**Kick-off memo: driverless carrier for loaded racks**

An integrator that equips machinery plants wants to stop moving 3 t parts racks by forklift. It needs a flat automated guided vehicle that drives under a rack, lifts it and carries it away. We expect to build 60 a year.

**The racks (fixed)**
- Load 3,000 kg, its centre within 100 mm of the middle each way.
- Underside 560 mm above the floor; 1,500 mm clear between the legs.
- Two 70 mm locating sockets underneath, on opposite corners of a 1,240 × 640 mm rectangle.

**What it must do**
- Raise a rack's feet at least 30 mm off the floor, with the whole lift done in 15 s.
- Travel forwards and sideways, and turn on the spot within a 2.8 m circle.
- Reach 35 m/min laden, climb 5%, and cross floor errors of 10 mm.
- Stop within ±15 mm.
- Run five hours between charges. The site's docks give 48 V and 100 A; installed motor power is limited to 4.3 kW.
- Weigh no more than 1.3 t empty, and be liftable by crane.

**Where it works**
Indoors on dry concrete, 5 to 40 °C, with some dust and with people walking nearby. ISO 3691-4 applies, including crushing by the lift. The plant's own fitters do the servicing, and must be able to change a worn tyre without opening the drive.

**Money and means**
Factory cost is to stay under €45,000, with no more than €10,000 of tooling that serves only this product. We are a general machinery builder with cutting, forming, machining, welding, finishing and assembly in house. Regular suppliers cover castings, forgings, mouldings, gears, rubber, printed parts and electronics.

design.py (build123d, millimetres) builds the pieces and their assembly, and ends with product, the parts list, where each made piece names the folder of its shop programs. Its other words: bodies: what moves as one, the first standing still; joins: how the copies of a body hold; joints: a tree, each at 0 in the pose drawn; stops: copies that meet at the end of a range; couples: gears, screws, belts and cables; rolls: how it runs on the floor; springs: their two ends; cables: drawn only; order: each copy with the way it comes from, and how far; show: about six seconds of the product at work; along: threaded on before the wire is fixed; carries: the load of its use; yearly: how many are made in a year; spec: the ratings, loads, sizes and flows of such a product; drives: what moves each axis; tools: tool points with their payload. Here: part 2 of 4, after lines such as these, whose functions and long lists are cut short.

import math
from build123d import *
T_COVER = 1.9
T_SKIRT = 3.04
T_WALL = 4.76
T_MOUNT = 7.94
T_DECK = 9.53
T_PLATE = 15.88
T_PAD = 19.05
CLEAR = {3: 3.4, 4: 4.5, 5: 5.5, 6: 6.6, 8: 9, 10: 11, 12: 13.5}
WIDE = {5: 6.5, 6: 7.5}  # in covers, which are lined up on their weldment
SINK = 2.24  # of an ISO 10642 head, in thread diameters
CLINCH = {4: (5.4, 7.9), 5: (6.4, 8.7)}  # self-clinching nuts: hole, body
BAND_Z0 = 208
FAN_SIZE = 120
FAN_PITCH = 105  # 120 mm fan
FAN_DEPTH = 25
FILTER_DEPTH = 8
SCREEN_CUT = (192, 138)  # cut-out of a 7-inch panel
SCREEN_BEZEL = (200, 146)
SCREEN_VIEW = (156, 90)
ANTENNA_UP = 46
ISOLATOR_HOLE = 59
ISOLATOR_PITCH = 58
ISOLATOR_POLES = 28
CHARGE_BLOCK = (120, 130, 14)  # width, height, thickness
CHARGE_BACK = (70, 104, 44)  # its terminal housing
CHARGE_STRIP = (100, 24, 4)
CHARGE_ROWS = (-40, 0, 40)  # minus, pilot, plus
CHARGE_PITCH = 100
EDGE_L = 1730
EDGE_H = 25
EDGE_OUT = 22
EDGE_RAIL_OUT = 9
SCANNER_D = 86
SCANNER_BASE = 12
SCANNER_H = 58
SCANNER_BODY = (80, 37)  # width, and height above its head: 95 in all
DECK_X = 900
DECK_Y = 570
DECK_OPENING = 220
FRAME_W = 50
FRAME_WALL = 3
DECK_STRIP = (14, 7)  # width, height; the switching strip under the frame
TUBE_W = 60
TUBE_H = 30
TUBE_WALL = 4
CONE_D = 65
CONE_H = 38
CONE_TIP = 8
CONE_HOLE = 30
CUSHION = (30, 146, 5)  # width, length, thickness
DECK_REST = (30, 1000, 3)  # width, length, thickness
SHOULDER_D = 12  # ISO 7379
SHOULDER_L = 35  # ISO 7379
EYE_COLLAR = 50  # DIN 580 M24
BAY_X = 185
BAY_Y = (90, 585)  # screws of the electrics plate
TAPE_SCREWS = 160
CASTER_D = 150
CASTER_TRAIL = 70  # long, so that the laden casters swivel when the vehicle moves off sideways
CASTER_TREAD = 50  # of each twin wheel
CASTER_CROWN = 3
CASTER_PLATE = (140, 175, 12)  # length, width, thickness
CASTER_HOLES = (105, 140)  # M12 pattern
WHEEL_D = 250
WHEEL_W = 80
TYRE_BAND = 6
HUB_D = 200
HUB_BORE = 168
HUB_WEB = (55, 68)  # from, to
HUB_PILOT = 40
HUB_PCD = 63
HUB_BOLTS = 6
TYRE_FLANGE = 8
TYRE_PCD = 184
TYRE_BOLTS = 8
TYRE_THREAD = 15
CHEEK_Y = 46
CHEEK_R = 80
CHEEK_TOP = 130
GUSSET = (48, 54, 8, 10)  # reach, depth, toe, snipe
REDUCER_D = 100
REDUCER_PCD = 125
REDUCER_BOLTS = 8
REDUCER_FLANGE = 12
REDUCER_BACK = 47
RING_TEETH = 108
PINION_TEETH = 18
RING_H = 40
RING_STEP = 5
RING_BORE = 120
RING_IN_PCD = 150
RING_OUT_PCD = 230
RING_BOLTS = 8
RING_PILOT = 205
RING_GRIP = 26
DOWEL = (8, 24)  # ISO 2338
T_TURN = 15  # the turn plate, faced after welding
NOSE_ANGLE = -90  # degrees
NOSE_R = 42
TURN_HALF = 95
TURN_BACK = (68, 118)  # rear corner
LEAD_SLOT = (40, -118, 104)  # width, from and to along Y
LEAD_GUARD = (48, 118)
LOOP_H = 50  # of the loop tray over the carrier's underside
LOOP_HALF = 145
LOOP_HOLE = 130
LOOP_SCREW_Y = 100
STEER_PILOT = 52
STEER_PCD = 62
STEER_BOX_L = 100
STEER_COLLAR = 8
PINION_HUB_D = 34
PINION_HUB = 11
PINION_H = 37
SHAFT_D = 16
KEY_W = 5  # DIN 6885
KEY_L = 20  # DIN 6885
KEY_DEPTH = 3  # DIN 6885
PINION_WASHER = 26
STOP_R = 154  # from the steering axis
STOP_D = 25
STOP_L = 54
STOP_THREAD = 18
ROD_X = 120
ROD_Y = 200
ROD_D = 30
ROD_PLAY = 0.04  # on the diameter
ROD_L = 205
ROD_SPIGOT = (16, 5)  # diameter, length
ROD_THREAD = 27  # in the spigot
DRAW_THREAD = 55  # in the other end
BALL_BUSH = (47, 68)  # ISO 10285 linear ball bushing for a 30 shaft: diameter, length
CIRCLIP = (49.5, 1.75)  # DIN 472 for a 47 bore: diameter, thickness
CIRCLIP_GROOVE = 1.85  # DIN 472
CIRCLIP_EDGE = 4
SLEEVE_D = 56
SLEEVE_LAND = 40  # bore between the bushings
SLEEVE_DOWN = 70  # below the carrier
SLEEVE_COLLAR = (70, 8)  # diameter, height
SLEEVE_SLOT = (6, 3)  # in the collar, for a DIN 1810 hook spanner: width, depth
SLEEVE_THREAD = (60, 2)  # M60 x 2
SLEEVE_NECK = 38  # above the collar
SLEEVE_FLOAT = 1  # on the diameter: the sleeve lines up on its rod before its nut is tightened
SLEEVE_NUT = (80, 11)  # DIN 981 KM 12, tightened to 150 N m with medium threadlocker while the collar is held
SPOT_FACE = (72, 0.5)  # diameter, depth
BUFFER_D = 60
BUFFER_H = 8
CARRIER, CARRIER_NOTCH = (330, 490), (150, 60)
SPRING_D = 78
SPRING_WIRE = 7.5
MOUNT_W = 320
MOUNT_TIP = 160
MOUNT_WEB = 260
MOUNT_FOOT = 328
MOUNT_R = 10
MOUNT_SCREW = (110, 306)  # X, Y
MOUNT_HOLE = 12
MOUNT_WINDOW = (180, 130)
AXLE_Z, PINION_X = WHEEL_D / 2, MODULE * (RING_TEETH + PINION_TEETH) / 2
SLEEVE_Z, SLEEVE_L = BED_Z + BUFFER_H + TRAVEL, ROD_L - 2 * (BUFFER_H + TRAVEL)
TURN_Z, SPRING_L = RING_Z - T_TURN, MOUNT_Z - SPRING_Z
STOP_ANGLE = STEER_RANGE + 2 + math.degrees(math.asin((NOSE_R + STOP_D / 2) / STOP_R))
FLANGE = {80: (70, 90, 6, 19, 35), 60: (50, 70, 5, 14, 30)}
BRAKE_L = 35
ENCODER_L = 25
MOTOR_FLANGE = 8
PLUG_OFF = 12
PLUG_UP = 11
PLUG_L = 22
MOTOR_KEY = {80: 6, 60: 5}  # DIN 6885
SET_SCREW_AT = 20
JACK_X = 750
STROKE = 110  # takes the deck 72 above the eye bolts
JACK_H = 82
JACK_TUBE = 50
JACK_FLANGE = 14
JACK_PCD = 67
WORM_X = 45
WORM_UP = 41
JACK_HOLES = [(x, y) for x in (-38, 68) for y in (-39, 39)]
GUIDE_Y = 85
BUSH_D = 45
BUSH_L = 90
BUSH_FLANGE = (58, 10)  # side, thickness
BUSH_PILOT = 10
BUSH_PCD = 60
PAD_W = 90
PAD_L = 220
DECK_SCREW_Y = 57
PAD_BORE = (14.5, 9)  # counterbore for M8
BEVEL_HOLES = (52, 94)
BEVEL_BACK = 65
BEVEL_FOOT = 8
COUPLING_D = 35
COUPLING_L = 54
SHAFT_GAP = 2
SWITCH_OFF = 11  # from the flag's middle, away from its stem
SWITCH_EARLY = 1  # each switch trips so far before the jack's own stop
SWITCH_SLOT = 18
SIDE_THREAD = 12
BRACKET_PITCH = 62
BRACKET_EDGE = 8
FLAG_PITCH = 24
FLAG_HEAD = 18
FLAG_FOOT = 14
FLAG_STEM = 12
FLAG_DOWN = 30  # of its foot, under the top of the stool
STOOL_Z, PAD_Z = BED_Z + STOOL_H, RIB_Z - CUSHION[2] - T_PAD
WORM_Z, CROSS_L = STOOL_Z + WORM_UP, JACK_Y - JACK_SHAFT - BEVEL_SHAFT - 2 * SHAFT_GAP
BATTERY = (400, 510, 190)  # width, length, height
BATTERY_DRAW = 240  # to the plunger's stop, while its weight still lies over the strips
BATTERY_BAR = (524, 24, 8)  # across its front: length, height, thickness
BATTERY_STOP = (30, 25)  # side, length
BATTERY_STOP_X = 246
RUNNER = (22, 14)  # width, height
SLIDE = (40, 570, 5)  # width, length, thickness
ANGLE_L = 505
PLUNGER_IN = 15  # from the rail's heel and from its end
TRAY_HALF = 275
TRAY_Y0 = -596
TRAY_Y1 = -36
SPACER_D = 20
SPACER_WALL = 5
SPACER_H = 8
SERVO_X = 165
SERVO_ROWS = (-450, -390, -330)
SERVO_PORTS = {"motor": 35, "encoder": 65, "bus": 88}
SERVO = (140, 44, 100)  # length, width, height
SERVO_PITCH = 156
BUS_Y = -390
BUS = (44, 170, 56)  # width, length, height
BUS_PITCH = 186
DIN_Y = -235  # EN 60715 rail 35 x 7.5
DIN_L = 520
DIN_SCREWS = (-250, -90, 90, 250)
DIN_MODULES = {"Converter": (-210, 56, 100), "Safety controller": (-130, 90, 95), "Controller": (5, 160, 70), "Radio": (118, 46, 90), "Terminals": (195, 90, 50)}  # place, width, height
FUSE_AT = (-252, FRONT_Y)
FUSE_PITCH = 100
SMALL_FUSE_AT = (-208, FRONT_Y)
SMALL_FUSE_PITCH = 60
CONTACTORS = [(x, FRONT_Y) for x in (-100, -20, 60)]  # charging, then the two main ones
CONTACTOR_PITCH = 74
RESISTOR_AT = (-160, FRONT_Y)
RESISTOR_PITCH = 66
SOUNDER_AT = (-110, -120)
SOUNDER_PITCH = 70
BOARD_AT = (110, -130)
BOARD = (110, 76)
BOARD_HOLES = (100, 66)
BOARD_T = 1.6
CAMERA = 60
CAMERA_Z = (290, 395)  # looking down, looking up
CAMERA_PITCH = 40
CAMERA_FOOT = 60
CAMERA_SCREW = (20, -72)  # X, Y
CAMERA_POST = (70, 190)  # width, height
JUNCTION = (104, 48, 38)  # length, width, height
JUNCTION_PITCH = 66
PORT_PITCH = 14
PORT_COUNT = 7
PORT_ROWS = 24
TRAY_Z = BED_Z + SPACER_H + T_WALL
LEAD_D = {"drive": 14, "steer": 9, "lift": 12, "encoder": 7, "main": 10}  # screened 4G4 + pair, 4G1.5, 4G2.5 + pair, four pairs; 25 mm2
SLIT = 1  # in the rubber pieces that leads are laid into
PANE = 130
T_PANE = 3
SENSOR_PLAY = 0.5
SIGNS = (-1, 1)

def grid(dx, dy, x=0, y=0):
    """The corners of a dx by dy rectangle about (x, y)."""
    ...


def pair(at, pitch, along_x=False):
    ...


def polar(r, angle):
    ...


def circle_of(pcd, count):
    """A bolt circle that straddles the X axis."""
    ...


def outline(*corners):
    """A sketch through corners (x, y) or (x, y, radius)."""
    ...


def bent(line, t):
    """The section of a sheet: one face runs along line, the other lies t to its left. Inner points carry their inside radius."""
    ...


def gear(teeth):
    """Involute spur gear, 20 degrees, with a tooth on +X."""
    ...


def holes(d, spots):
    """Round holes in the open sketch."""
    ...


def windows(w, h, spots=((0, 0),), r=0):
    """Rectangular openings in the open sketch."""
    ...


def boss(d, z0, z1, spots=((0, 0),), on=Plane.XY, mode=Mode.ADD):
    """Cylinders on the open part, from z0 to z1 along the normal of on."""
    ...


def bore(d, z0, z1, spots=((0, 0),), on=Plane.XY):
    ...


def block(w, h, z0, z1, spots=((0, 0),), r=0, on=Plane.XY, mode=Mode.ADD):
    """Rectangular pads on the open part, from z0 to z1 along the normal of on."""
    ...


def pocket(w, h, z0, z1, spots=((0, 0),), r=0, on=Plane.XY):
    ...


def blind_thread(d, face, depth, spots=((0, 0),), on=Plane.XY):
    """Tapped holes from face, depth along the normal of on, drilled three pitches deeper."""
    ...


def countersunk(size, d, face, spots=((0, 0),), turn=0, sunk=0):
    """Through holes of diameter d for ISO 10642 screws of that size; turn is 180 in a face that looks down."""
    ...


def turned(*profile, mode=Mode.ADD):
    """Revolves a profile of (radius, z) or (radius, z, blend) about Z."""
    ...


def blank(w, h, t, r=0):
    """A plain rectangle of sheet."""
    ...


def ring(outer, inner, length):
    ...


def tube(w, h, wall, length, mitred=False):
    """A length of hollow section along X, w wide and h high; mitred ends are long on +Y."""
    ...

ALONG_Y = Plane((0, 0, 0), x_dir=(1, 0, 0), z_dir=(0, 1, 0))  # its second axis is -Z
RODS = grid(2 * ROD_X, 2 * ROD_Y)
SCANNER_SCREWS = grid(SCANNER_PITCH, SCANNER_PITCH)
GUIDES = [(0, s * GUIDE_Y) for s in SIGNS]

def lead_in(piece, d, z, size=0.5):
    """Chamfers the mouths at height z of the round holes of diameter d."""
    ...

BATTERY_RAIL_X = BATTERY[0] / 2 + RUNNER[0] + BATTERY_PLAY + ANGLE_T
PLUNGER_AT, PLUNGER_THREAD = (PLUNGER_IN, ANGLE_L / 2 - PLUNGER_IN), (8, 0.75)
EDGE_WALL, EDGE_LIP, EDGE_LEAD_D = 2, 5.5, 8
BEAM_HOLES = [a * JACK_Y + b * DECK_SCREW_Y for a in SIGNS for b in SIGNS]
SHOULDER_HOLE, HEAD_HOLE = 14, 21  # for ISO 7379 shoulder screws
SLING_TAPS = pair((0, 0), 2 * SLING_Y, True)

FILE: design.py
def make_deck_rib():
    return tube(TUBE_W, TUBE_H, TUBE_WALL, 2 * JACK_X - TUBE_W)


def make_deck_stay():
    return tube(TUBE_W, TUBE_H, TUBE_WALL, DECK_OPENING)


def make_deck_beam():
    """Solid bar across the deck, over two jacks."""
    with BuildPart() as piece:
        with BuildSketch():
            Rectangle(2 * (DECK_Y - FRAME_W), TUBE_W)
            holes(SHOULDER_HOLE, [(x, 0) for x in BEAM_HOLES])
            holes(12, SLING_TAPS)
        extrude(amount=TUBE_H / 2, both=True)
    return piece.part


CONE_FOOT, CONE_SPIGOT, CONE_PLAY, CONE_THREAD, CONE_WASHER = 4, 9, 0.5, 20, 44


def make_cone():
    """Finds the socket under a rack."""
    spigot = (CONE_HOLE - CONE_PLAY) / 2
    with BuildPart() as piece:
        turned((0, -CONE_SPIGOT), (spigot - 1, -CONE_SPIGOT), (spigot, 1 - CONE_SPIGOT), (spigot, 0), (CONE_D / 2, 0), (CONE_D / 2, CONE_FOOT), (CONE_TIP / 2, CONE_H), (0, CONE_H))
        blind_thread(10, -CONE_SPIGOT, CONE_THREAD)
    return piece.part


def make_cone_washer():
    return ring(CONE_WASHER, CLEAR[10], T_WALL)


FLAG_HOLES = pair((0, 0), FLAG_PITCH, True)
FLAG_TAPS = pair((-GUIDE_Y, T_PAD / 2), FLAG_PITCH, True)
PAD_SCREWS = circle_of(JACK_PCD, 4)
PAD_TAPS = [(0, s * DECK_SCREW_Y) for s in SIGNS]


def make_lift_pad():
    """Head of one jack: the screw's flange and two spigoted guide rods below, the deck above. The four are levelled by turning the worms before these are coupled."""
    with BuildPart() as piece:
        with BuildSketch():
            Rectangle(PAD_W, PAD_L)
            holes(10, PAD_TAPS)
        extrude(amount=T_PAD)
        with Locations(*[(x, y, T_PAD) for x, y in PAD_SCREWS]):
            CounterBoreHole(CLEAR[8] / 2, PAD_BORE[0] / 2, PAD_BORE[1])
        countersunk(10, ROD_SPIGOT[0], T_PAD, GUIDES)
        blind_thread(5, -PAD_W / 2, SIDE_THREAD, FLAG_TAPS, Plane.YZ)
    return piece.part


def make_deck_cushion():
    """Lies between pad and deck beam: the loaded deck rocks on it instead of bending the jack's screw."""
    w, length, t = CUSHION
    with BuildPart() as piece:
        with BuildSketch():
            RectangleRounded(w, length, 3)
            holes(SHOULDER_D + 1, PAD_TAPS)
        extrude(amount=t)
    return piece.part


def make_deck_rest():
    """Strip on the roof over a bulkhead, on which the lowered deck settles under load."""
    return blank(*DECK_REST, 3)


def make_guide_rod():
    """Hardened rod of the suspension and of the lift; Z = 0 is the shoulder over its spigot, which sits in a reamed hole."""
    r, spigot, low = (ROD_D - ROD_PLAY) / 2, (ROD_SPIGOT[0] - ROD_PLAY) / 2, -ROD_SPIGOT[1]
    with BuildPart() as piece:
        turned((0, low), (spigot - 0.5, low), (spigot, low + 0.5), (spigot, 0), (r - 1, 0), (r, 1), (r, ROD_L - 1), (r - 1, ROD_L), (0, ROD_L))
        blind_thread(10, low, ROD_THREAD)
        blind_thread(10, ROD_L, -DRAW_THREAD)
    return piece.part


KEY_AT = COUPLING_L / 4 + 1


def keyseats(spots, on=Plane.XY):
    """Closed keyseats along Y in the top of a 16 mm shaft."""
    with BuildSketch(on.offset(SHAFT_D / 2 - KEY_DEPTH)) as shape:
        with Locations(*spots):
            SlotOverall(KEY_L, KEY_W, rotation=90)
    return shape.sketch


def make_cross_shaft():
    """Along Y, from the bevel gearbox to one jack."""
    with BuildPart() as piece:
        boss(SHAFT_D, -CROSS_L / 2, CROSS_L / 2, on=ALONG_Y)
        chamfer(piece.edges().filter_by(GeomType.CIRCLE), 1)
        extrude(keyseats([(0, s * (CROSS_L / 2 - KEY_AT)) for s in SIGNS]), KEY_W, mode=Mode.SUBTRACT)
    return piece.part


FLAG_DROP = PAD_Z + T_PAD / 2 - STOOL_Z + FLAG_DOWN


def make_lift_flag():
    """Hangs on a lift pad; its foot passes the two end switches."""
    w, head, foot = FLAG_PITCH / 2 + BRACKET_EDGE, FLAG_HEAD / 2, FLAG_FOOT / 2
    stem = FLAG_STEM - w
    with BuildPart() as piece:
        with BuildSketch():
            add(outline((-w, head, 2), (-w, -FLAG_DROP - foot, 2), (w, -FLAG_DROP - foot, 2), (w, foot - FLAG_DROP, 2), (stem, foot - FLAG_DROP, 3), (stem, -head, 3), (w, -head, 2), (w, head, 2)))
            holes(CLEAR[5], FLAG_HOLES)
        extrude(amount=-T_SKIRT)
    return piece.part


SWITCHES = [(-SWITCH_OFF, T_PLATE / 2 - FLAG_DOWN + z) for z in (SWITCH_EARLY - FLAG_FOOT / 2, STROKE - SWITCH_EARLY + FLAG_FOOT / 2)]
BRACKET_HOLES = pair((0, 0), BRACKET_PITCH, True)


def make_switch_bracket():
    """Bridges the stool's notch; each switch is set in its slot."""
    (x, low), (_, high) = SWITCHES
    with BuildPart() as piece:
        with BuildSketch():
            RectangleRounded(BRACKET_PITCH + 2 * BRACKET_EDGE, 2 * BRACKET_EDGE, 3)
            with Locations((x, (low + high) / 2)):
                RectangleRounded(SWITCH_SLOT + BRACKET_EDGE, high - low + SWITCH_SLOT + 2 * BRACKET_EDGE, 3)
            holes(CLEAR[5], BRACKET_HOLES)
            with Locations(*SWITCHES):
                SlotOverall(SWITCH_SLOT, 12 + SENSOR_PLAY, rotation=90, mode=Mode.SUBTRACT)
        extrude(amount=T_SKIRT)
    return piece.part


# ---------------------------------------------------------------- steer-drive unit

NOSE = polar(PINION_X, NOSE_ANGLE)
STOP_POSTS = [polar(STOP_R, NOSE_ANGLE + s * STOP_ANGLE) for s in SIGNS]
STEER_SCREWS = [(NOSE[0] + x, NOSE[1] + y) for x, y in circle_of(STEER_PCD, 4)]
DOWELS = pair((0, 0), RING_IN_PCD, True)
LOOP_TAPS = pair((0, T_PLATE / 2), 2 * LOOP_SCREW_Y, True)
SLEEVE_HOLE = SLEEVE_THREAD[0] + SLEEVE_FLOAT


def make_carrier():
    """Sprung plate over the slewing ring; Z = 0 is its underside."""
    with BuildPart() as piece:
        with BuildSketch():
            RectangleRounded(*CARRIER, 40)
            windows(CARRIER_NOTCH[0], 2 * CARRIER_NOTCH[1], [(0, s * CARRIER[1] / 2) for s in SIGNS], 25)
            holes(RING_PILOT, [(0, 0)])
            holes(SLEEVE_HOLE, RODS)
            holes(CLEAR[10], circle_of(RING_OUT_PCD, RING_BOLTS) + STOP_POSTS)
            holes(12, [NOSE])
        extrude(amount=T_PLATE)
        bore(SPOT_FACE[0], 0, SPOT_FACE[1], RODS)
        lead_in(piece, RING_PILOT, 0)
        for s in SIGNS:
            blind_thread(5, s * CARRIER[0] / 2, -s * SIDE_THREAD, LOOP_TAPS, Plane.YZ)
    return piece.part


SLEEVE_SEAT = SLEEVE_DOWN + SPOT_FACE[1]
BUSHING_DEPTH = CIRCLIP_EDGE + CIRCLIP_GROOVE + BALL_BUSH[1]


def make_guide_sleeve():
    """Holds two ball bushings, and is clamped through the carrier between its collar and a nut; Z = 0 is its lower end. Both ends meet a buffer."""
    r, collar, neck, seat, top = SLEEVE_D / 2, SLEEVE_COLLAR[0] / 2, SLEEVE_THREAD[0] / 2, SLEEVE_SEAT, SLEEVE_SEAT + SLEEVE_NECK
    with BuildPart() as piece:
        turned((SLEEVE_LAND / 2, 0), (r, 0), (r, seat - SLEEVE_COLLAR[1]), (collar, seat - SLEEVE_COLLAR[1]), (collar, seat), (neck, seat),
               (neck, top - 1.5), (neck - 1.5, top), (r, top), (r, SLEEVE_L), (SLEEVE_LAND / 2, SLEEVE_L))
        with BuildSketch(Plane.XY.offset(seat)):
            with PolarLocations(collar, 2):
                Rectangle(2 * SLEEVE_SLOT[1], SLEEVE_SLOT[0])
        extrude(amount=-SLEEVE_COLLAR[1], mode=Mode.SUBTRACT)
        for end, way in ((0, 1), (SLEEVE_L, -1)):
            bore(BALL_BUSH[0], end, end + way * BUSHING_DEPTH)
            bore(CIRCLIP[0], end + way * CIRCLIP_EDGE, end + way * (CIRCLIP_EDGE + CIRCLIP_GROOVE))
            lead_in(piece, BALL_BUSH[0], end)
    return piece.part


def make_spring_shim():
    """Seat of a spring; a further one under each of the four adds 240 N to the wheel's load, as the tyre wears."""
    return ring(SLEEVE_NUT[0], SLEEVE_THREAD[0] + 0.5, T_SKIRT)


def make_loop_tray():
    """Straddles the carrier; the motor leads come up through its hole and lie on it in a spiral. Z = 0 is the carrier's underside."""
    x = CARRIER[0] / 2 + T_COVER
    with BuildPart() as piece:
        extrude(Plane.XZ * bent([(x, 0), (x, LOOP_H, T_COVER), (-x, LOOP_H, T_COVER), (-x, 0)], T_COVER), LOOP_HALF, both=True)
        bore(LOOP_HOLE, 0, LOOP_H)
        bore(WIDE[5], -x, x, LOOP_TAPS, Plane.YZ)
    return piece.part


def make_stop_post():
    """Hangs from the carrier, at Z = 0, and ends the steering 2 degrees past its range."""
    with BuildPart() as piece:
        with BuildSketch():
            Circle(STOP_D / 2)
        extrude(amount=STOP_L)
        chamfer(piece.edges().filter_by(GeomType.CIRCLE), 1)
        blind_thread(10, 0, STOP_THREAD)
    return piece.part


RISERS = {("drive", "motor"): (PLUG_OFF, 16, 32), ("drive", "encoder"): (-PLUG_OFF, 16, 11.5),
          ("steer", "motor"): (8, -22, 20), ("steer", "encoder"): (-8, -22, 4)}  # X and Y of each lead in the ring, and its height over the loop tray
RELIEF_SQUEEZE = 3


def lead_d(motor, port):
    return LEAD_D[motor if port == "motor" else port]


def make_lead_relief():
    """Rubber disc in the slewing ring's bore; the four motor leads are laid in through slits, and turn with the wheel up to it."""
    with BuildPart() as piece:
        with BuildSketch():
            Circle((RING_BORE + RELIEF_SQUEEZE) / 2)
            for which, (x, y, _) in RISERS.items():
                with Locations((x, y)):
                    Circle(lead_d(*which) / 2, mode=Mode.SUBTRACT)
                    Rectangle(RING_BORE, SLIT, math.degrees(math.atan2(y, x)), (Align.MIN, Align.CENTER), Mode.SUBTRACT)
        extrude(amount=BUFFER_H)
    return piece.part


def make_turn_plate():
    """Turns with the inner ring, which two dowels place to the pinion; its nose carries the steering gearbox, far enough out for the tyre to slide off, and meets the stop posts."""
    a, (bx, by), (slot_w, slot_y0, slot_y1) = TURN_HALF, TURN_BACK, LEAD_SLOT
    with BuildPart() as piece:
        with BuildSketch():
            add(outline((bx, by, 10), (-bx, by, 10), (-a, a / 2, 30), (-a, -a, 40), (a, -a, 40), (a, a / 2, 30)))
            with Locations(polar(PINION_X / 2, NOSE_ANGLE)):
                SlotCenterToCenter(PINION_X, 2 * NOSE_R, rotation=NOSE_ANGLE)
            windows(slot_w, slot_y1 - slot_y0, [(0, (slot_y0 + slot_y1) / 2)], 10)
            holes(STEER_PILOT, [NOSE])
            holes(CLEAR[5], STEER_SCREWS)
            holes(8, circle_of(RING_IN_PCD, RING_BOLTS))
            holes(DOWEL[0], DOWELS)
        extrude(amount=T_TURN)
        lead_in(piece, STEER_PILOT, 0)
    return piece.part


def make_lead_guard():
    """Floor of the turn plate's slot, between the leads and the tyre."""
    return blank(*LEAD_GUARD, T_COVER, 3)


def make_cheek():
    """Hangs from the turn plate and holds the hub gearbox; the origin is the wheel's axis."""
    top = TURN_Z - AXLE_Z
    with BuildPart() as piece:
        with BuildSketch():
            Circle(CHEEK_R)
            add(outline((-CHEEK_R, 0), (CHEEK_R, 0), (CHEEK_TOP / 2, top), (-CHEEK_TOP / 2, top)))
            holes(REDUCER_D, [(0, 0)])
            holes(8, circle_of(REDUCER_PCD, REDUCER_BOLTS))
        extrude(amount=T_PAD)
        lead_in(piece, REDUCER_D, T_PAD)
    return piece.part


def make_gusset():
    """Stiffens the cheek; its corner is sniped to clear the cheek's weld."""
    out, down, toe, snipe = GUSSET
    with BuildPart() as piece:
        extrude(outline((snipe, 0), (out, 0), (out, -toe), (toe, -down), (0, -down), (0, -snipe)), T_DECK / 2, both=True)
    return piece.part


HUB_PLAY, HUB_BLEND = 0.1, 3


def make_wheel_hub():
    """Cup over the gearbox; a 250 x 80 tyre slides on and is screwed to its face. Z runs outward from the tyre's inner face."""
    r, inner, pilot, (web0, web1) = (HUB_D - HUB_PLAY) / 2, HUB_BORE / 2, HUB_PILOT / 2, HUB_WEB
    with BuildPart() as piece:
        turned((inner, 0), (r, 0), (r, web1 - 1), (r - 1, web1), (pilot, web1), (pilot, web0 + 1), (pilot + 1, web0), (inner, web0, HUB_BLEND))
        bore(CLEAR[10], web0, web1, circle_of(HUB_PCD, HUB_BOLTS))
        blind_thread(6, web1, -TYRE_THREAD, circle_of(TYRE_PCD, TYRE_BOLTS))
    return piece.part


KEYWAY_TO = SHAFT_D / 2 + 2.3  # DIN 6885


def make_pinion():
    with BuildPart() as piece:
        boss(PINION_HUB_D, 0, PINION_HUB)
        extrude(Plane.XY.offset(PINION_HUB) * gear(PINION_TEETH), PINION_H - PINION_HUB, dir=(0, 0, 1))
        bore(SHAFT_D, 0, PINION_H)
        lead_in(piece, SHAFT_D, 0)
        pocket(KEYWAY_TO, KEY_W, 0, PINION_H, [(KEYWAY_TO / 2, 0)])
    return piece.part


def make_pinion_washer():
    """Holds the pinion on; with its sunk screw it is also the flat target of the home switch."""
    with BuildPart() as piece:
        boss(PINION_WASHER, 0, T_WALL)
        countersunk(5, CLEAR[5], T_WALL)
    return piece.part


def make_spring_mount():
    """Z bracket. Two long bolts draw its head down onto the rods, and let the springs off again before they run out; its foot is screwed to the bed last."""
    with BuildPart() as piece:
        section = bent([(MOUNT_TIP, ROD_L), (MOUNT_WEB, ROD_L, MOUNT_R), (MOUNT_WEB, 0, MOUNT_R), (MOUNT_FOOT, 0)], T_MOUNT)
        extrude(Plane.YZ * section, MOUNT_W / 2, both=True)
        pocket(*MOUNT_WINDOW, -MOUNT_WEB, -MOUNT_FOOT, [(0, (ROD_L + T_MOUNT) / 2)], 20, Plane.XZ)
        bore(CLEAR[10], ROD_L, ROD_L + T_MOUNT, [(s * ROD_X, ROD_Y) for s in SIGNS])
        bore(MOUNT_HOLE, 0, T_MOUNT, [(s * MOUNT_SCREW[0], MOUNT_SCREW[1]) for s in SIGNS])
    return piece.part


def make_spring():
    return ring(SPRING_D, SPRING_D - 2 * SPRING_WIRE, SPRING_L)  # coils drawn as a plain ring


def make_buffer():
    return ring(BUFFER_D, ROD_D + 0.5, BUFFER_H)


# ---------------------------------------------------------------- electrics

SERVOS = [(s * SERVO_X, y) for s in (1, -1) for y in SERVO_ROWS]
TRAY_FEET = [(s * BAY_X, -y) for s in SIGNS for y in BAY_Y]
GEAR_TAPS = [p for spots in (*[pair(at, SERVO_PITCH, True) for at in SERVOS], *[pair(at, CONTACTOR_PITCH) for at in CONTACTORS], pair((0, BUS_Y), BUS_PITCH),
                             pair(FUSE_AT, FUSE_PITCH), pair(SMALL_FUSE_AT, SMALL_FUSE_PITCH), pair(RESISTOR_AT, RESISTOR_PITCH), pair(SOUNDER_AT, SOUNDER_PITCH)) for p in spots]
DIN_TAPS = [(x, DIN_Y) for x in DIN_SCREWS]
CAMERA_TAPS = [(s * CAMERA_SCREW[0], CAMERA_SCREW[1]) for s in SIGNS]
STANDOFFS = grid(*BOARD_HOLES, *BOARD_AT)
STANDOFF_D = 4.2  # self-clinching M3


def make_electrics_plate():
    with BuildPart() as piece:
        with BuildSketch():
            with Locations((0, (TRAY_Y0 + TRAY_Y1) / 2)):
                RectangleRounded(2 * TRAY_HALF, TRAY_Y1 - TRAY_Y0, 8)
            holes(CLEAR[8], TRAY_FEET)
            holes(4, GEAR_TAPS + DIN_TAPS + CAMERA_TAPS)
            holes(STANDOFF_D, STANDOFFS)
        extrude(amount=-T_WALL)
    return piece.part


def make_spacer():
    return ring(SPACER_D, SPACER_D - 2 * SPACER_WALL, SPACER_H)


CAMERA_HOLES = [(s * CAMERA_PITCH / 2, z - TRAY_Z) for z in CAMERA_Z for s in SIGNS]


def make_camera_bracket():
    """Holds both code cameras on the vehicle's vertical axis."""
    y, (w, h) = -CAMERA / 2, CAMERA_POST
    with BuildPart() as piece:
        extrude(Plane.YZ * bent([(y - CAMERA_FOOT, 0), (y, 0, T_SKIRT), (y, h)], T_SKIRT), w / 2, both=True)
        bore(CLEAR[4], 0, T_SKIRT, CAMERA_TAPS)
        bore(CLEAR[4], -y, T_SKIRT - y, CAMERA_HOLES, Plane.XZ)
    return piece.part


def make_camera_pane():
    """Shuts a camera's hole in the roof or in the bed."""
    return blank(PANE, PANE, T_PANE, 15)


def make_signal_board():
    """The bare board that switches lamps, fans and sounder."""
    with BuildPart() as piece:
        with BuildSketch():
            Rectangle(*BOARD)
            holes(3.2, grid(*BOARD_HOLES))
        extrude(amount=BOARD_T)
    return piece.part


# ---------------------------------------------------------------- bought: fasteners

def hex_socket(flats, z0, z1):
    with BuildSketch(Plane.XY.offset(z0)) as shape:
        RegularPolygon(flats / 2, 6, major_radius=False)
    extrude(shape.sketch, z1 - z0, mode=Mode.SUBTRACT)


def make_cap_screw(d, length):
    """ISO 4762."""
    head, key = {4: (7, 3), 5: (8.5, 4), 6: (10, 5), 8: (13, 6), 10: (16, 8), 12: (18, 10)}[d]
    with BuildPart() as piece:
        turned((0, -length), (d / 2 - 0.5, -length), (d / 2, 0.5 - length), (d / 2, 0), (head / 2, 0), (head / 2, 0.9 * d), (head / 2 - 0.1 * d, d), (0, d))
        hex_socket(key, 0.45 * d, d)
    return piece.part


def make_button_screw(d, length):
    """ISO 7380."""
    head, key = {3: (5.7, 2), 4: (7.6, 2.5), 5: (9.5, 3), 6: (10.5, 4)}[d]
    with BuildPart() as piece:
        turned((0, -length), (d / 2 - 0.4, -length), (d / 2, 0.4 - length), (d / 2, 0), (head / 2, 0), (head / 2, 0.1 * d), (0.4 * head, 0.33 * d), (0.4 * d, 0.55 * d), (0, 0.55 * d))
        hex_socket(key, 0.2 * d, 0.55 * d)
    return piece.part


def make_sunk_screw(d, length):
    """ISO 10642; Z = 0 is the top of its head."""
    head = SINK * d / 2
    with BuildPart() as piece:
        turned((0, -length), (0.4 * d, -length), (d / 2, 0.1 * d - length), (d / 2, d / 2 - head), (head, 0), (0, 0))
        hex_socket(0.6 * d, -0.36 * d, 0)
    return piece.part


def make_hex_bolt(d, length):
    """ISO 4017."""
    with BuildPart() as piece:
        turned((0, -length), (d / 2 - 0.6, -length), (d / 2, 0.6 - length), (d / 2, 0), (0, 0))
        with BuildSketch() as head:
            RegularPolygon(0.8 * d, 6, major_radius=False)
        extrude(head.sketch, 0.64 * d)
    return piece.part


SHOULDER_THREAD = 16  # ISO 7379


def make_shoulder_screw():
    """ISO 7379, 12 shoulder with M10; Z = 0 is under the head."""
    r, end = SHOULDER_D / 2, -SHOULDER_L - SHOULDER_THREAD
    with BuildPart() as piece:
        turned((0, end), (4.2, end), (5, end + 0.8), (5, -SHOULDER_L), (r, -SHOULDER_L), (r, 0), (9, 0), (9, 7), (8, 8), (0, 8))
        hex_socket(6, 3, 8)
    return piece.part


def make_set_screw(d, length):
    """ISO 4026."""
    with BuildPart() as piece:
        turned((0, -length), (0.38 * d, -length), (d / 2, 0.12 * d - length), (d / 2, 0), (0, 0))
        hex_socket(d / 2, -0.45 * d, 0)
    return piece.part


def make_nut(d, flats, height):
    with BuildPart() as piece:
        with BuildSketch():
            RegularPolygon(flats / 2, 6, major_radius=False)
            Circle(d / 2, mode=Mode.SUBTRACT)
        extrude(amount=height)
    return piece.part


def make_lock_nut():
    """ISO 10511 M4."""
    with BuildPart() as piece:
        add(make_nut(4, 7, 3.2))
        boss(6.4, 3.2, 5)
        bore(4, 0, 5)
    return piece.part


def make_sleeve_nut():
    """DIN 981, with four slots for a hook spanner."""
    d, height = SLEEVE_NUT
    with BuildPart() as piece:
        with BuildSketch():
            Circle(d / 2)
            holes(SLEEVE_THREAD[0], [(0, 0)])
            with PolarLocations(d / 2, 4):
                Rectangle(6, 7, mode=Mode.SUBTRACT)
        extrude(amount=height)
    return piece.part


def make_circlip():
    """DIN 472, as it lies in its groove."""
    d, t = CIRCLIP
    with BuildPart() as piece:
        with BuildSketch():
            Circle(d / 2)
            holes(d - 8, [(0, 0)])
            windows(d, 8, [(d / 2, 0)])  # its lugs are left out
        extrude(amount=t)
    return piece.part


def make_plunger():
    """Index plunger with a 5 mm pin; its collar bears at Z = 0."""
    r = PLUNGER_THREAD[0] / 2
    with BuildPart() as piece:
        turned((0, -10), (2, -10), (2.5, -9.5), (2.5, -5), (r, -5), (r, 0), (6, 0), (6, 8), (10.5, 12), (10.5, 21, 3), (0, 21))
    return piece.part


def make_clinch_nut(d):
    """Its body stands on Z = 0, and its shank goes into the sheet."""
    shank, body = CLINCH[d]
    with BuildPart() as piece:
        turned((d / 2, -0.9), (shank / 2, -0.9), (shank / 2, 0), (body / 2, 0), (body / 2, 2), (d / 2, 2))
    return piece.part


def make_pin(d, length):
    with BuildPart() as piece:
        boss(d, 0, length)
        chamfer(piece.edges().filter_by(GeomType.CIRCLE), min(d, length) / 12)
    return piece.part


def make_key():
    """DIN 6885 A, where it lies in a shaft along Y."""
    with BuildPart() as piece:
        extrude(keyseats([(0, 0)]), KEY_W)
    return piece.part


def make_grommet(hole, length):
    """Push-in rubber bush, whose wall is squeezed by a sixth; its flange lies on Z = 0."""
    r = hole / 2 + 0.4
    with BuildPart() as piece:
        turned((r - 2.5, -length), (r, -length), (r, 0), (r + 3, 0), (r + 3, 2, 1), (r - 2.5, 2, 1))
    return piece.part


EYE_SHANK = 36

def make_eye_bolt():
    """DIN 580 M24, eye 90 by 50."""
    centre = 58
    with BuildPart() as piece:
        turned((0, -EYE_SHANK), (10, -EYE_SHANK), (12, 2 - EYE_SHANK), (12, 0), (EYE_COLLAR / 2, 0), (EYE_COLLAR / 2, 10), (15, 17), (13, 26), (0, 26))
        with Locations((0, 0, centre)):
            Torus(35, 9.5, rotation=(0, 90, 0))
    return piece.part


# ---------------------------------------------------------------- bought: motors, gears, wheels

def motor_prism(side, z0, z1):
    """A servo motor's square body, relieved at the corners for its screws."""
    _, pcd, screw, _, _ = FLANGE[side]
    block(side, side, z0, z1)
    pocket(4 * screw, 4 * screw, z0, z1, circle_of(pcd + 2.6 * screw, 4), screw)


def plug_spot(side, hand):
    return hand * PLUG_OFF, side / 2 + PLUG_UP


def make_stator(side, stack):
    """Flange, wound stator and power plug; the shaft points along +Z."""
    pilot, pcd, screw, shaft, _ = FLANGE[side]
    with BuildPart() as piece:
        motor_prism(side, -stack, -MOTOR_FLANGE)
        block(side, side, -MOTOR_FLANGE, 0, r=3)
        boss(pilot, 0, 3)
        block(20, 2 * PLUG_UP, -stack, PLUG_L - stack, [plug_spot(side, 1)], 3)
        bore(CLEAR[screw], -MOTOR_FLANGE, 0, circle_of(pcd, 4))
        bore(0.55 * side, -14, 12 - stack)
        bore(shaft + 0.2, 3, -stack)
    return piece.part


def make_brake():
    """Spring-applied brake behind an 80 mm motor."""
    with BuildPart() as piece:
        motor_prism(80, -BRAKE_L, 0)
        bore(FLANGE[80][3] + 0.2, 0, -BRAKE_L)
        bore(58, -8, -14)
    return piece.part


def make_encoder(side):
    with BuildPart() as piece:
        motor_prism(side, -ENCODER_L, 0)
        block(18, 2 * PLUG_UP, -ENCODER_L, PLUG_L - ENCODER_L, [plug_spot(side, -1)], 3)
        bore(FLANGE[side][3] + 0.2, 0, -8)
        bore(side / 2, -8, 6 - ENCODER_L)
    return piece.part


def make_rotor(side, stack, brake):
    """Keyed shaft with magnets, brake disc and encoder disc."""
    _, _, _, shaft, out = FLANGE[side]
    rear = -stack - brake * BRAKE_L
    with BuildPart() as piece:
        boss(shaft - 0.02, out, rear - 12)
        block(MOTOR_KEY[side] - 0.02, MOTOR_KEY[side], 8, out - 3, [(0, shaft / 2 - 0.5)])
        boss(0.55 * side - 1, -14.2, 12.2 - stack)
        boss(side / 2 - 4, rear - 10, rear - 12)
        if brake:
            boss(56, -stack - 8.3, -stack - 13.7)
    return piece.part


def motor_adapter(side, z0, z1, on=Plane.XY):
    """A gearbox's input flange, its motor face at z0, with an access hole for the set screw."""
    pilot, pcd, screw, shaft, _ = FLANGE[side]
    block(side, side, z0, z1, r=3, on=on)
    bore(pilot + 0.05, z0, z0 + 3.5, on=on)
    bore(shaft + 18, z0, z0 + 41, on=on)
    bore(screw, z0, z0 + 16, circle_of(pcd, 4), on)
    bore(9, 0, side / 2 + 7, [(0, z0 + SET_SCREW_AT)], Plane((0, 0, 0), x_dir=on.x_dir, z_dir=-on.y_dir))


def make_input_shaft(side, length):
    """A gearbox's sun shaft with the keyed hub for the motor; Z = 0 is the motor's flange."""
    _, _, _, shaft, out = FLANGE[side]
    with BuildPart() as piece:
        boss(shaft + 15, 5, 40)
        boss(12, 40, length)
        bore(shaft, 5, out + 1)
        pocket(MOTOR_KEY[side], MOTOR_KEY[side] + 0.6, 5, out + 1, [(0, shaft / 2 - 0.5)])
        bore(5, 0, shaft / 2 + 8, [(0, SET_SCREW_AT)], Plane.XZ)
    return piece.part


HUB_FACE = CHEEK_Y + T_PAD + HUB_WEB[0] - WHEEL_W / 2


def make_hub_gearbox():
    """Housing of the planetary wheel gearbox; Z = 0 bears on the cheek."""
    with BuildPart() as piece:
        boss(REDUCER_PCD + 20, -REDUCER_FLANGE, 0)
        boss(REDUCER_D - 0.04, 0, HUB_FACE - 10)
        motor_adapter(80, -REDUCER_BACK, -REDUCER_FLANGE)
        bore(CLEAR[8], -REDUCER_FLANGE, 0, circle_of(REDUCER_PCD, REDUCER_BOLTS))
        bore(12.2, -10, 5)
        bore(84, 5, 20)
        bore(80.1, 20, HUB_FACE)
    return piece.part


def make_hub_output():
    """Planet carrier and wheel flange of that gearbox."""
    with BuildPart() as piece:
        boss(83, 5.2, 19.8)
        boss(80, 19.8, HUB_FACE - 9.5)
        boss(90, HUB_FACE - 9.5, HUB_FACE)
        boss(HUB_PILOT - 0.04, HUB_FACE, HUB_FACE + 8)
        bore(13, 5, 32)
        bore(10, HUB_FACE, HUB_FACE - 22, circle_of(HUB_PCD, HUB_BOLTS))
    return piece.part


def make_steer_gearbox():
    """Z = 0 bears on the turn plate."""
    with BuildPart() as piece:
        boss(72, 30 - STEER_BOX_L, 0)
        boss(STEER_PILOT - 0.03, 0, 5)
        motor_adapter(60, -STEER_BOX_L, 30 - STEER_BOX_L)
        bore(12.2, -60, -54)
        bore(50, -54, -14)
        bore(20.1, -14, 5)
        bore(5, 0, -12, circle_of(STEER_PCD, 4))
    return piece.part


def make_steer_output():
    end = STEER_COLLAR + PINION_H - 1
    with BuildPart() as piece:
        boss(49, -53.8, -14.2)
        boss(20, -14.2, STEER_COLLAR)
        boss(SHAFT_D - 0.02, STEER_COLLAR, end)
        block(KEY_W, KEY_W - 0.02, STEER_COLLAR + 6, end - 4, [(SHAFT_D / 2 - KEY_DEPTH + KEY_W / 2, 0)])
        bore(13, -54, -30)
        bore(5, end, end - 14)
    return piece.part


RACE_R = 97


def make_inner_ring():
    with BuildPart() as piece:
        boss(2 * RACE_R, 0, RING_H - RING_STEP)
        with Locations((0, 0, RING_H / 2)):
            Torus(RACE_R, 6)
        bore(RING_BORE, 0, RING_H)
        with Locations(*[(x, y, RING_H - RING_STEP) for x, y in circle_of(RING_IN_PCD, RING_BOLTS)]):
            CounterBoreHole(CLEAR[8] / 2, 7, RING_H - RING_STEP - RING_GRIP)
        bore(DOWEL[0] + 0.02, 0, DOWEL[1] / 2, DOWELS)
    return piece.part


def make_ring_gear():
    with BuildPart() as piece:
        boss(RING_OUT_PCD + 28, RING_STEP, RING_H)
        boss(RING_PILOT - 0.06, RING_H, RING_H + 4)
        bore(2 * RACE_R + 1, 0, RING_H + 4)
        with Locations((0, 0, RING_H / 2)):
            Torus(RACE_R, 6.1, mode=Mode.SUBTRACT)
        bore(10, RING_H, RING_H - 20, circle_of(RING_OUT_PCD, RING_BOLTS))
        extrude(Plane.XY.offset(RING_STEP) * gear(RING_TEETH).make_holes([Wire.make_circle(RING_OUT_PCD / 2 + 10)]), 24, dir=(0, 0, 1))
    return piece.part


def make_ball_bushing():
    return ring(BALL_BUSH[0] - 0.02, ROD_D, BALL_BUSH[1])  # ball tracks and lip seals are left out


def make_guide_bush():
    """Flanged bronze bush with graphite plugs, which runs without oil; Z = 0 bears on the stool."""
    side, flange = BUSH_FLANGE
    with BuildPart() as piece:
        boss(BUSH_D - 0.04, -BUSH_PILOT, BUSH_L)
        block(side, side, 0, flange, r=8)
        bore(ROD_D + 0.04, -BUSH_PILOT, BUSH_L)
        bore(CLEAR[6], 0, flange, circle_of(BUSH_PCD, 4))
        lead_in(piece, ROD_D + 0.04, BUSH_L, 1)
    return piece.part


def make_tyre():
    with BuildPart() as piece:
        turned((HUB_D / 2 + TYRE_BAND, 0), (WHEEL_D / 2, 0, 6), (WHEEL_D / 2, WHEEL_W, 6), (HUB_D / 2 + TYRE_BAND, WHEEL_W))
    return piece.part


def make_tyre_band():
    """The tyre's steel band, with the flange that is screwed to the hub."""
    face = HUB_WEB[1]
    with BuildPart() as piece:
        add(ring(HUB_D + 2 * TYRE_BAND, HUB_D, WHEEL_W))
        boss(HUB_D + TYRE_BAND, face, face + TYRE_FLANGE)
        bore(HUB_BORE, face, face + TYRE_FLANGE)
        bore(CLEAR[6], face, face + TYRE_FLANGE, circle_of(TYRE_PCD, TYRE_BOLTS))
    return piece.part


CASTER_RACE = 180


def make_caster_plate():
    w, h, t = CASTER_PLATE
    with BuildPart() as piece:
        block(w, h, BAND_Z0 - t, BAND_Z0, r=12)
        boss(128, CASTER_RACE, BAND_Z0 - t)
        bore(60.1, CASTER_RACE, BAND_Z0 - 14)
        bore(70.2, BAND_Z0 - 20, BAND_Z0 - 14)
        bore(CLEAR[12], BAND_Z0 - t, BAND_Z0, grid(*CASTER_HOLES))
    return piece.part


def make_caster_fork():
    axle, crown, half = (-CASTER_TRAIL, CASTER_D / 2), CASTER_RACE - 18, CASTER_TREAD + 10.5
    leg = outline((30, crown + 8), (axle[0] - 15, crown + 8), (axle[0] - 28, axle[1] - 26, 20), (axle[0] + 18, axle[1] - 26, 20))
    with BuildPart() as piece:
        boss(124, crown + 4, CASTER_RACE - 0.1)
        block(CASTER_TRAIL + 55, 2 * half, crown, crown + 12, [((15 - CASTER_TRAIL) / 2, 0)], 4)
        boss(60, crown + 4, BAND_Z0 - 19.9)
        boss(70, BAND_Z0 - 19.9, BAND_Z0 - 14.1)
        for s in SIGNS:
            extrude(Plane.XZ.offset(s * (half - 4)) * leg, 4, both=True)
        boss(20, -half, half, [axle], Plane.XZ)
    return piece.part


def make_caster_wheel():
    """Twin wheels with crowned treads on one sleeve, about Z."""
    r, edge, half = CASTER_D / 2, CASTER_D / 2 - CASTER_CROWN, CASTER_TREAD + 1
    side = [(24, 1), (edge, 1), (edge, half), (r - 20, half), (r - 20, half - 9), (24, half - 9), (24, half + 1.2), (10.05, half + 1.2)]
    with BuildPart() as piece:
        turned(*[(x, -z) for x, z in side[::-1]], *side)
        for s in SIGNS:
            with BuildSketch(Plane.XZ) as crown:
                with BuildLine():
                    arc = ThreePointArc((edge, s), (r, s * (half + 1) / 2), (edge, s * half))
                    Line(arc @ 1, arc @ 0)
                make_face()
            revolve(crown.sketch, Axis.Z)
    return piece.part


JACK_NECK, JACK_TAIL, JACK_COLLAR = PAD_Z - JACK_FLANGE - STOOL_Z, STROKE + 2, 8


def make_jack_housing():
    """Z = 0 stands on the stool; the tube below shields the screw."""
    worm = [(WORM_X, -WORM_UP)]
    with BuildPart() as piece:
        block(130, 100, 0, JACK_H, [((JACK_HOLES[0][0] + JACK_HOLES[-1][0]) / 2, 0)], 10)
        boss(JACK_TUBE - 0.1, -JACK_TAIL - 6, JACK_NECK)
        bore(JACK_TUBE - 6, -JACK_TAIL - 3, STROKE + JACK_COLLAR - JACK_TAIL)
        bore(30.2, 0, JACK_NECK)
        bore(63, 20, 62)
        bore(30, -26, 26, worm, ALONG_Y)
        bore(SHAFT_D + 0.1, -50, 50, worm, ALONG_Y)
        bore(CLEAR[8], 0, JACK_H, JACK_HOLES)
    return piece.part


def make_jack_screw():
    """Tr30x6 rising screw with its flange and its run-out collar."""
    with BuildPart() as piece:
        boss(30, -JACK_TAIL, JACK_NECK)  # thread drawn plain
        boss(40, -JACK_TAIL, JACK_COLLAR - JACK_TAIL)
        boss(PAD_W, JACK_NECK, JACK_NECK + JACK_FLANGE)
        bore(8, JACK_NECK, JACK_NECK + JACK_FLANGE, PAD_SCREWS)
    return piece.part


def make_jack_wheel():
    """Bronze worm wheel, which is the screw's nut."""
    with BuildPart() as piece:
        boss(61, 20.1, 61.9)
        bore(30.1, 20, 62)
    return piece.part


def make_keyed_shaft(half, d, y0, y1):
    """A gearbox's through shaft along Y, keyed at both ends, with its worm or crown wheel."""
    with BuildPart() as piece:
        boss(SHAFT_D, -half, half, on=ALONG_Y)
        boss(d, y0, y1, on=ALONG_Y)
        extrude(keyseats([(0, s * (half - KEY_AT)) for s in SIGNS]), KEY_W)
    return piece.part


FROM_MOTOR = Plane((0, 0, 0), x_dir=(0, -1, 0), z_dir=(-1, 0, 0))


def make_bevel_gearbox():
    """About the crossing of its shafts; the motor comes from +X."""
    with BuildPart() as piece:
        block(76, 76, -WORM_UP, 38, r=4)
        block(76, BEVEL_HOLES[1] + 18, -WORM_UP, BEVEL_FOOT - WORM_UP, r=4)
        motor_adapter(80, -BEVEL_BACK, -38, FROM_MOTOR)
        bore(12.2, -30, 0, on=FROM_MOTOR)
        bore(46, -26, 26, on=ALONG_Y)
        bore(SHAFT_D + 0.1, -38, 38, on=ALONG_Y)
        bore(CLEAR[6], -WORM_UP, 0, grid(*BEVEL_HOLES))
    return piece.part


COUPLING_TAPS = pair((0, 0), COUPLING_L - 20, True)


def make_coupling():
    """Jaw coupling along Y with keyed hubs, each tapped for a set screw."""
    with BuildPart() as piece:
        boss(COUPLING_D, -COUPLING_L / 2, COUPLING_L / 2, on=ALONG_Y)
        for s in SIGNS:
            bore(SHAFT_D, s * SHAFT_GAP / 2, s * COUPLING_L / 2, on=ALONG_Y)
            pocket(KEY_W, KEYWAY_TO, s * SHAFT_GAP / 2, s * COUPLING_L / 2, [(0, -KEYWAY_TO / 2)], on=ALONG_Y)
        bore(5, 0, COUPLING_D / 2, COUPLING_TAPS, Plane.YZ)
    return piece.part


# ---------------------------------------------------------------- bought: controls, sensors, power

BUTTON_BACK, BUTTON_THREAD, PANEL_NUT = 38, 16, 5


def make_button(*head):
    """A 22 mm panel device: head is its profile in front of the panel, which is Z = 0."""
    with BuildPart() as piece:
        turned((0, -BUTTON_BACK), (9.5, -BUTTON_BACK), (9.5, -BUTTON_THREAD), (11, -BUTTON_THREAD), (11, 0), *head)
    return piece.part


def make_stop_button(collar):
    return make_button((collar / 2, 0), (collar / 2, 5), (13, 7), (13, 13), (20, 13), (20, 26, 4), (0, 29))


def make_lamp():
    return make_button((28, 0), (28, 9), (22, 19, 12), (0, 24))


def make_push_button():
    return make_button((14.5, 0), (14.5, 10, 1), (12, 10), (12, 12, 1), (0, 12))


def make_selector():
    with BuildPart() as piece:
        add(make_button((14.5, 0), (14.5, 10, 1), (12, 10), (12, 14), (0, 14)))
        block(7, 24, 14, 24, r=3)
    return piece.part


ISOLATOR_FLANGE, ISOLATOR_BACK = 8, 48


def make_isolator():
    """Its flange bears on the front of the panel, at Z = 0; two studs behind take the leads."""
    with BuildPart() as piece:
        block(ISOLATOR_PITCH + 16, ISOLATOR_PITCH + 16, 0, ISOLATOR_FLANGE, r=8)
        boss(ISOLATOR_HOLE - 2, -30, 14)
        block(12, 54, 14, 27, r=5)
        boss(10, -ISOLATOR_BACK, -30, pair((0, 0), ISOLATOR_POLES))
        bore(CLEAR[4], 0, ISOLATOR_FLANGE, grid(ISOLATOR_PITCH, ISOLATOR_PITCH))
    return piece.part


def make_charge_block():
    """Carries the three strips that the dock's collector presses on; it bears on the front of the panel, at Z = 0."""
    (w, h, t), (long, wide, thick) = CHARGE_BLOCK, CHARGE_STRIP
    with BuildPart() as piece:
        block(w, h, 0, t, r=5)
        block(*CHARGE_BACK[:2], -CHARGE_BACK[2], 0, r=4)
        pocket(long, wide, t, t - thick, [(0, y) for y in CHARGE_ROWS], 3)
        bore(4, 0, 9, grid(CHARGE_PITCH, CHARGE_PITCH))
    return piece.part


def make_rescue_inlet():
    """Two-pole socket under its screw cap."""
    return make_button((14, 0), (14, 4), (12, 4), (12, 18, 2), (0, 18))


SCREEN_BACK = 34


def make_touch_panel():
    (w, h), barb = SCREEN_CUT, 0.6
    with BuildPart() as piece:
        block(*SCREEN_BEZEL, 0, 5, r=4)
        block(w - 1, h - 1, -SCREEN_BACK, 0)
        block(16, h + 2 * barb, -T_COVER, -T_COVER - 6, pair((0, 0), w - 50, True))
        pocket(*SCREEN_VIEW, 5, 3)
    return piece.part


def make_antenna():
    """Swivel rod antenna on a bulkhead stud; Z = 0 is the pocket's floor."""
    with BuildPart() as piece:
        boss(12, -14, 0)
        turned((0, 0), (11, 0), (11, 36, 4), (0, 36))
        boss(17, -ANTENNA_UP - 78, 34, [(0, -14)], ALONG_Y)
    return piece.part


def make_scanner_base():
    """Hangs head down; Z = 0 is the underside of the bed, through which its body rises."""
    side, top = SCANNER_BODY
    with BuildPart() as piece:
        boss(SCANNER_D + 2, -SCANNER_BASE, 0)
        block(side, side, 0, top, r=8)
        boss(16, top, top + 12)
        bore(5, top, top - 10, SCANNER_SCREWS)
    return piece.part


def make_scanner_window():
    with BuildPart() as piece:
        turned((0, -SCANNER_BASE), (SCANNER_D / 2, -SCANNER_BASE), (SCANNER_D / 2 - 8, -SCANNER_H, 16), (0, -SCANNER_H))
    return piece.part


def make_contact_edge():
    """Hollow rubber profile with the switching strip; its foot lies in the C rail."""
    h, neck, lip = EDGE_H / 2, EDGE_H / 2 - EDGE_LIP - 0.2, EDGE_RAIL_OUT - EDGE_WALL
    half = [(neck + 0.9, lip - 2.3), (neck + 0.9, lip), (neck, lip), (neck, EDGE_RAIL_OUT), (h, EDGE_RAIL_OUT), (h, EDGE_OUT, 4)]
    with BuildPart() as piece:
        extrude(Plane.YZ * outline(*half, *[(-y, *rest) for y, *rest in half[::-1]]), EDGE_L / 2, both=True)
        pocket(EDGE_H - 7, 6, 5 - EDGE_L / 2, EDGE_L / 2 - 5, [(0, EDGE_OUT - 6)], 2, Plane.YZ)
    return piece.part


def make_deck_strip():
    """Switching strip under the whole edge of the deck; Z = 0 is stuck to the frame."""
    (w, h), inset = DECK_STRIP, 2 * FRAME_WALL
    with BuildPart() as piece:
        with BuildSketch():
            Rectangle(2 * (DECK_X - inset), 2 * (DECK_Y - inset))
            windows(2 * (DECK_X - inset - w), 2 * (DECK_Y - inset - w))
        extrude(amount=-h)
    return piece.part


def make_fan_filter():
    """Frame between cover and fan; Z = 0 bears on the cover."""
    with BuildPart() as piece:
        with BuildSketch():
            RectangleRounded(FAN_SIZE, FAN_SIZE, 6)
            holes(FAN_SIZE - 5, [(0, 0)])  # its washable mat is left out
            holes(CLEAR[4], grid(FAN_PITCH, FAN_PITCH))
        extrude(amount=-FILTER_DEPTH)
        for w, h in ((FAN_SIZE - 2, 3), (3, FAN_SIZE - 2)):
            block(w, h, -FILTER_DEPTH, 2 - FILTER_DEPTH)
    return piece.part


def make_fan():
    """Z = 0 bears on the filter."""
    with BuildPart() as piece:
        block(FAN_SIZE, FAN_SIZE, -FAN_DEPTH, 0, r=6)
        bore(FAN_SIZE - 5, -FAN_DEPTH, 0)
        boss(42, -FAN_DEPTH, -3)
        for w, h in ((FAN_SIZE - 2, 5), (5, FAN_SIZE - 2)):
            block(w, h, -FAN_DEPTH, 3 - FAN_DEPTH)
        with PolarLocations(37, 7), Locations(Pos(0, 0, -12) * Rot(28, 0, 0)):
            Box(36, 24, 1.5)
        bore(CLEAR[4], 0, -FAN_DEPTH, grid(FAN_PITCH, FAN_PITCH))
    return piece.part


GUARD_WIRE, GUARD_PITCH = 2, 8


def make_fan_guard():
    """On the fan's inner side; outside, the cover's slots guard it."""
    with BuildPart() as piece:
        with BuildSketch():
            for r in range(FAN_SIZE // 2 - GUARD_WIRE, GUARD_PITCH, -GUARD_PITCH):
                Circle(r)
                Circle(r - GUARD_WIRE, mode=Mode.SUBTRACT)
            for turn in (45, 135):
                Rectangle(FAN_PITCH * math.sqrt(2), GUARD_WIRE, turn)
            with Locations(*grid(FAN_PITCH, FAN_PITCH)):
                Circle(CLEAR[4] / 2 + GUARD_WIRE)
            holes(CLEAR[4], grid(FAN_PITCH, FAN_PITCH))
        extrude(amount=-GUARD_WIRE)  # round wire drawn square
    return piece.part


def make_barrel_sensor(d, length):
    """Threaded along its barrel; the sensing face is at Z = 0 and the lead leaves on top."""
    with BuildPart() as piece:
        boss(d, 0, length - 6)
        boss(d - 4, length - 6, length)
    return piece.part


TAPE_DEPTH = 25


def make_tape_sensor():
    with BuildPart() as piece:
        block(TAPE_SCREWS + 24, 34, 0, TAPE_DEPTH, r=3)
        bore(5, 0, 10, pair((0, 0), TAPE_SCREWS, True))
    return piece.part


def make_camera():
    """Looks along +Z; its -Y side is tapped."""
    with BuildPart() as piece:
        block(CAMERA, CAMERA, -22, 22, r=5)
        boss(36, 22, 42)
        bore(28, 42, 39)
        bore(4, CAMERA / 2, CAMERA / 2 - 10, pair((0, 0), CAMERA_PITCH, True), Plane.XZ)
    return piece.part


BATTERY_PLUG, RUNNER_LEAD = (450, 58), 6
BATTERY_HOLES = pair((0, BATTERY_STOP[0] / 2 - SLIDE[2]), 2 * BATTERY_STOP_X, True)


def make_battery():
    """From its inner end along +Y, with two tapered runners, a front bar, a handle and its plug; the plunger's pin rides in a groove of one runner."""
    (w, length, h), (bar, bar_h, bar_t), taper = BATTERY, BATTERY_BAR, 4 * RUNNER_LEAD
    upright = (Align.CENTER, Align.MIN)
    with BuildPart() as piece:
        with BuildSketch(Plane.XZ) as nose:
            Rectangle(w + 2 * (RUNNER[0] - RUNNER_LEAD), RUNNER[1] - RUNNER_LEAD, align=upright)
        with BuildSketch(Plane.XZ.offset(-taper)) as runners:
            Rectangle(w + 2 * RUNNER[0], RUNNER[1], align=upright)
        loft([nose.sketch, runners.sketch])
        extrude(runners.sketch, length - taper, dir=(0, 1, 0))
        block(w, length, 0, h, [(0, length / 2)], 6)
        block(bar, bar_t, 0, bar_h, [(0, length + bar_t / 2)])
        bore(CLEAR[8], -length, -length - bar_t, BATTERY_HOLES, Plane.XZ)
        pocket(10, BATTERY_DRAW + 5, RUNNER[1], RUNNER[1] - 5, [(BATTERY_RAIL_X - PLUNGER_IN, ANGLE_L - PLUNGER_IN - BATTERY_DRAW / 2 + 0.5)], 2)
        block(160, 70, h / 2 - 8, h / 2 + 8, [(0, length)], 14)
        pocket(130, 23, h / 2 - 8, h / 2 + 8, [(0, length + 11.5)], 4)
        block(70, 46, -w / 2, -w / 2 - 16, [BATTERY_PLUG], 4, Plane.YZ)
    return piece.part


FOOT = 3


def footed(w, pitch):
    """A foot along Y for two M4 screws."""
    block(w, pitch + 12, 0, FOOT, r=3)
    bore(CLEAR[4], 0, FOOT, pair((0, 0), pitch))


def make_servo_drive():
    """Along Y: motor and encoder sockets at +Y, 48 V, 24 V and CAN at -Y, fins on one side."""
    length, w, h = SERVO
    with BuildPart() as piece:
        footed(w, SERVO_PITCH)
        block(w, length, FOOT, h, r=2)
        pocket(length, 5, w / 2, w / 2 - 10, [(0, z) for z in range(14, h - 5, 10)], on=Plane.YZ)
        for s in SIGNS:
            block(20, 16, s * length / 2, s * (length / 2 + 2), [(0, z) for z in SERVO_PORTS.values()], on=Plane.XZ)
    return piece.part


def make_bus_block():
    w, length, h = BUS
    with BuildPart() as piece:
        footed(w, BUS_PITCH)
        block(w, length, FOOT, h, r=4)
    return piece.part


POLE, CONTACTOR_H, FUSE_H, SMALL_FUSE_H = 16, 70, 34, 30


def make_contactor():
    with BuildPart() as piece:
        footed(30, CONTACTOR_PITCH)
        boss(60, FOOT, CONTACTOR_H - 12)
        boss(10, CONTACTOR_H - 12, CONTACTOR_H, pair((0, 0), 2 * POLE, True))
    return piece.part


def make_fuse():
    with BuildPart() as piece:
        footed(34, FUSE_PITCH)
        block(34, FUSE_PITCH - 14, FOOT, FUSE_H - 8, r=4)
        boss(10, FUSE_H - 8, FUSE_H, pair((0, 0), 4 * POLE))
    return piece.part


def make_control_fuse():
    with BuildPart() as piece:
        footed(18, SMALL_FUSE_PITCH)
        block(18, SMALL_FUSE_PITCH - 16, FOOT, SMALL_FUSE_H, r=2)
    return piece.part


def make_resistor():
    with BuildPart() as piece:
        footed(22, RESISTOR_PITCH)
        block(16, RESISTOR_PITCH - 16, FOOT, 18, r=2)
    return piece.part


def make_sounder():
    with BuildPart() as piece:
        footed(20, SOUNDER_PITCH)
        turned((0, FOOT), (28, FOOT), (28, 36, 3), (22, 36), (6, 26), (0, 26))
    return piece.part


PORTS = [(k - (PORT_COUNT - 1) / 2) * PORT_PITCH for k in range(PORT_COUNT)]


def make_junction_box():
    """Gathers the leads of one end in two rows of keyed sockets; the trunks leave toward -X."""
    length, w, h = JUNCTION
    with BuildPart() as piece:
        block(24, JUNCTION_PITCH + 14, 0, FOOT, r=4)
        block(length, w, 0, h - 8, r=4)
        boss(11, h - 8, h, [p for x in PORTS for p in pair((x, 0), PORT_ROWS)])
        bore(CLEAR[5], 0, FOOT, pair((0, 0), JUNCTION_PITCH))
    return piece.part


DIN_H = 7.5  # EN 60715


def make_din_rail():
    half = [(13.5, 0), (13.5, DIN_H - 1), (17.5, DIN_H - 1), (17.5, DIN_H), (12.5, DIN_H), (12.5, 1)]
    with BuildPart() as piece:
        extrude(Plane.YZ * outline(*half, *[(-y, z) for y, z in half[::-1]]), DIN_L / 2, both=True)
        bore(CLEAR[4], 0, 1, [(x, 0) for x in DIN_SCREWS])
    return piece.part


def make_din_module(name):
    """A housing that clips over the rail, with a row of sockets along each top edge."""
    _, w, h = DIN_MODULES[name]
    with BuildPart() as piece:
        block(w, 96, DIN_H - 4, h - 8, r=2)
        block(w - 8, 16, h - 8, h, pair((0, 0), 70))
        pocket(w, 35.2, DIN_H - 1, DIN_H)
        pocket(w, 33.8, 0, DIN_H)
    return piece.part


# ---------------------------------------------------------------- where the copies stand

UP, DOWN, NEAR, FAR, OUT, IN = (0, 0, 1), (0, 0, -1), (0, -1, 0), (0, 1, 0), (1, 0, 0), (-1, 0, 0)
FLIP = Rot(180, 0, 0)


def facing(way, x=0, y=0, z=0):
    """An upright place whose Z points along way and whose Y is up."""
    return Location(Plane((x, y, z), x_dir=Vector(UP).cross(Vector(way)), z_dir=way))


def both(*places):
    """The places of the +X end, then the same turned half round."""
    return [Rot(0, 0, turn) * place for turn in (0, 180) for place in places]


def on(bases, spots=((0, 0),), z=0, then=Location()):
    return [base * Pos(x, y, z) * then for base in bases for x, y in spots]
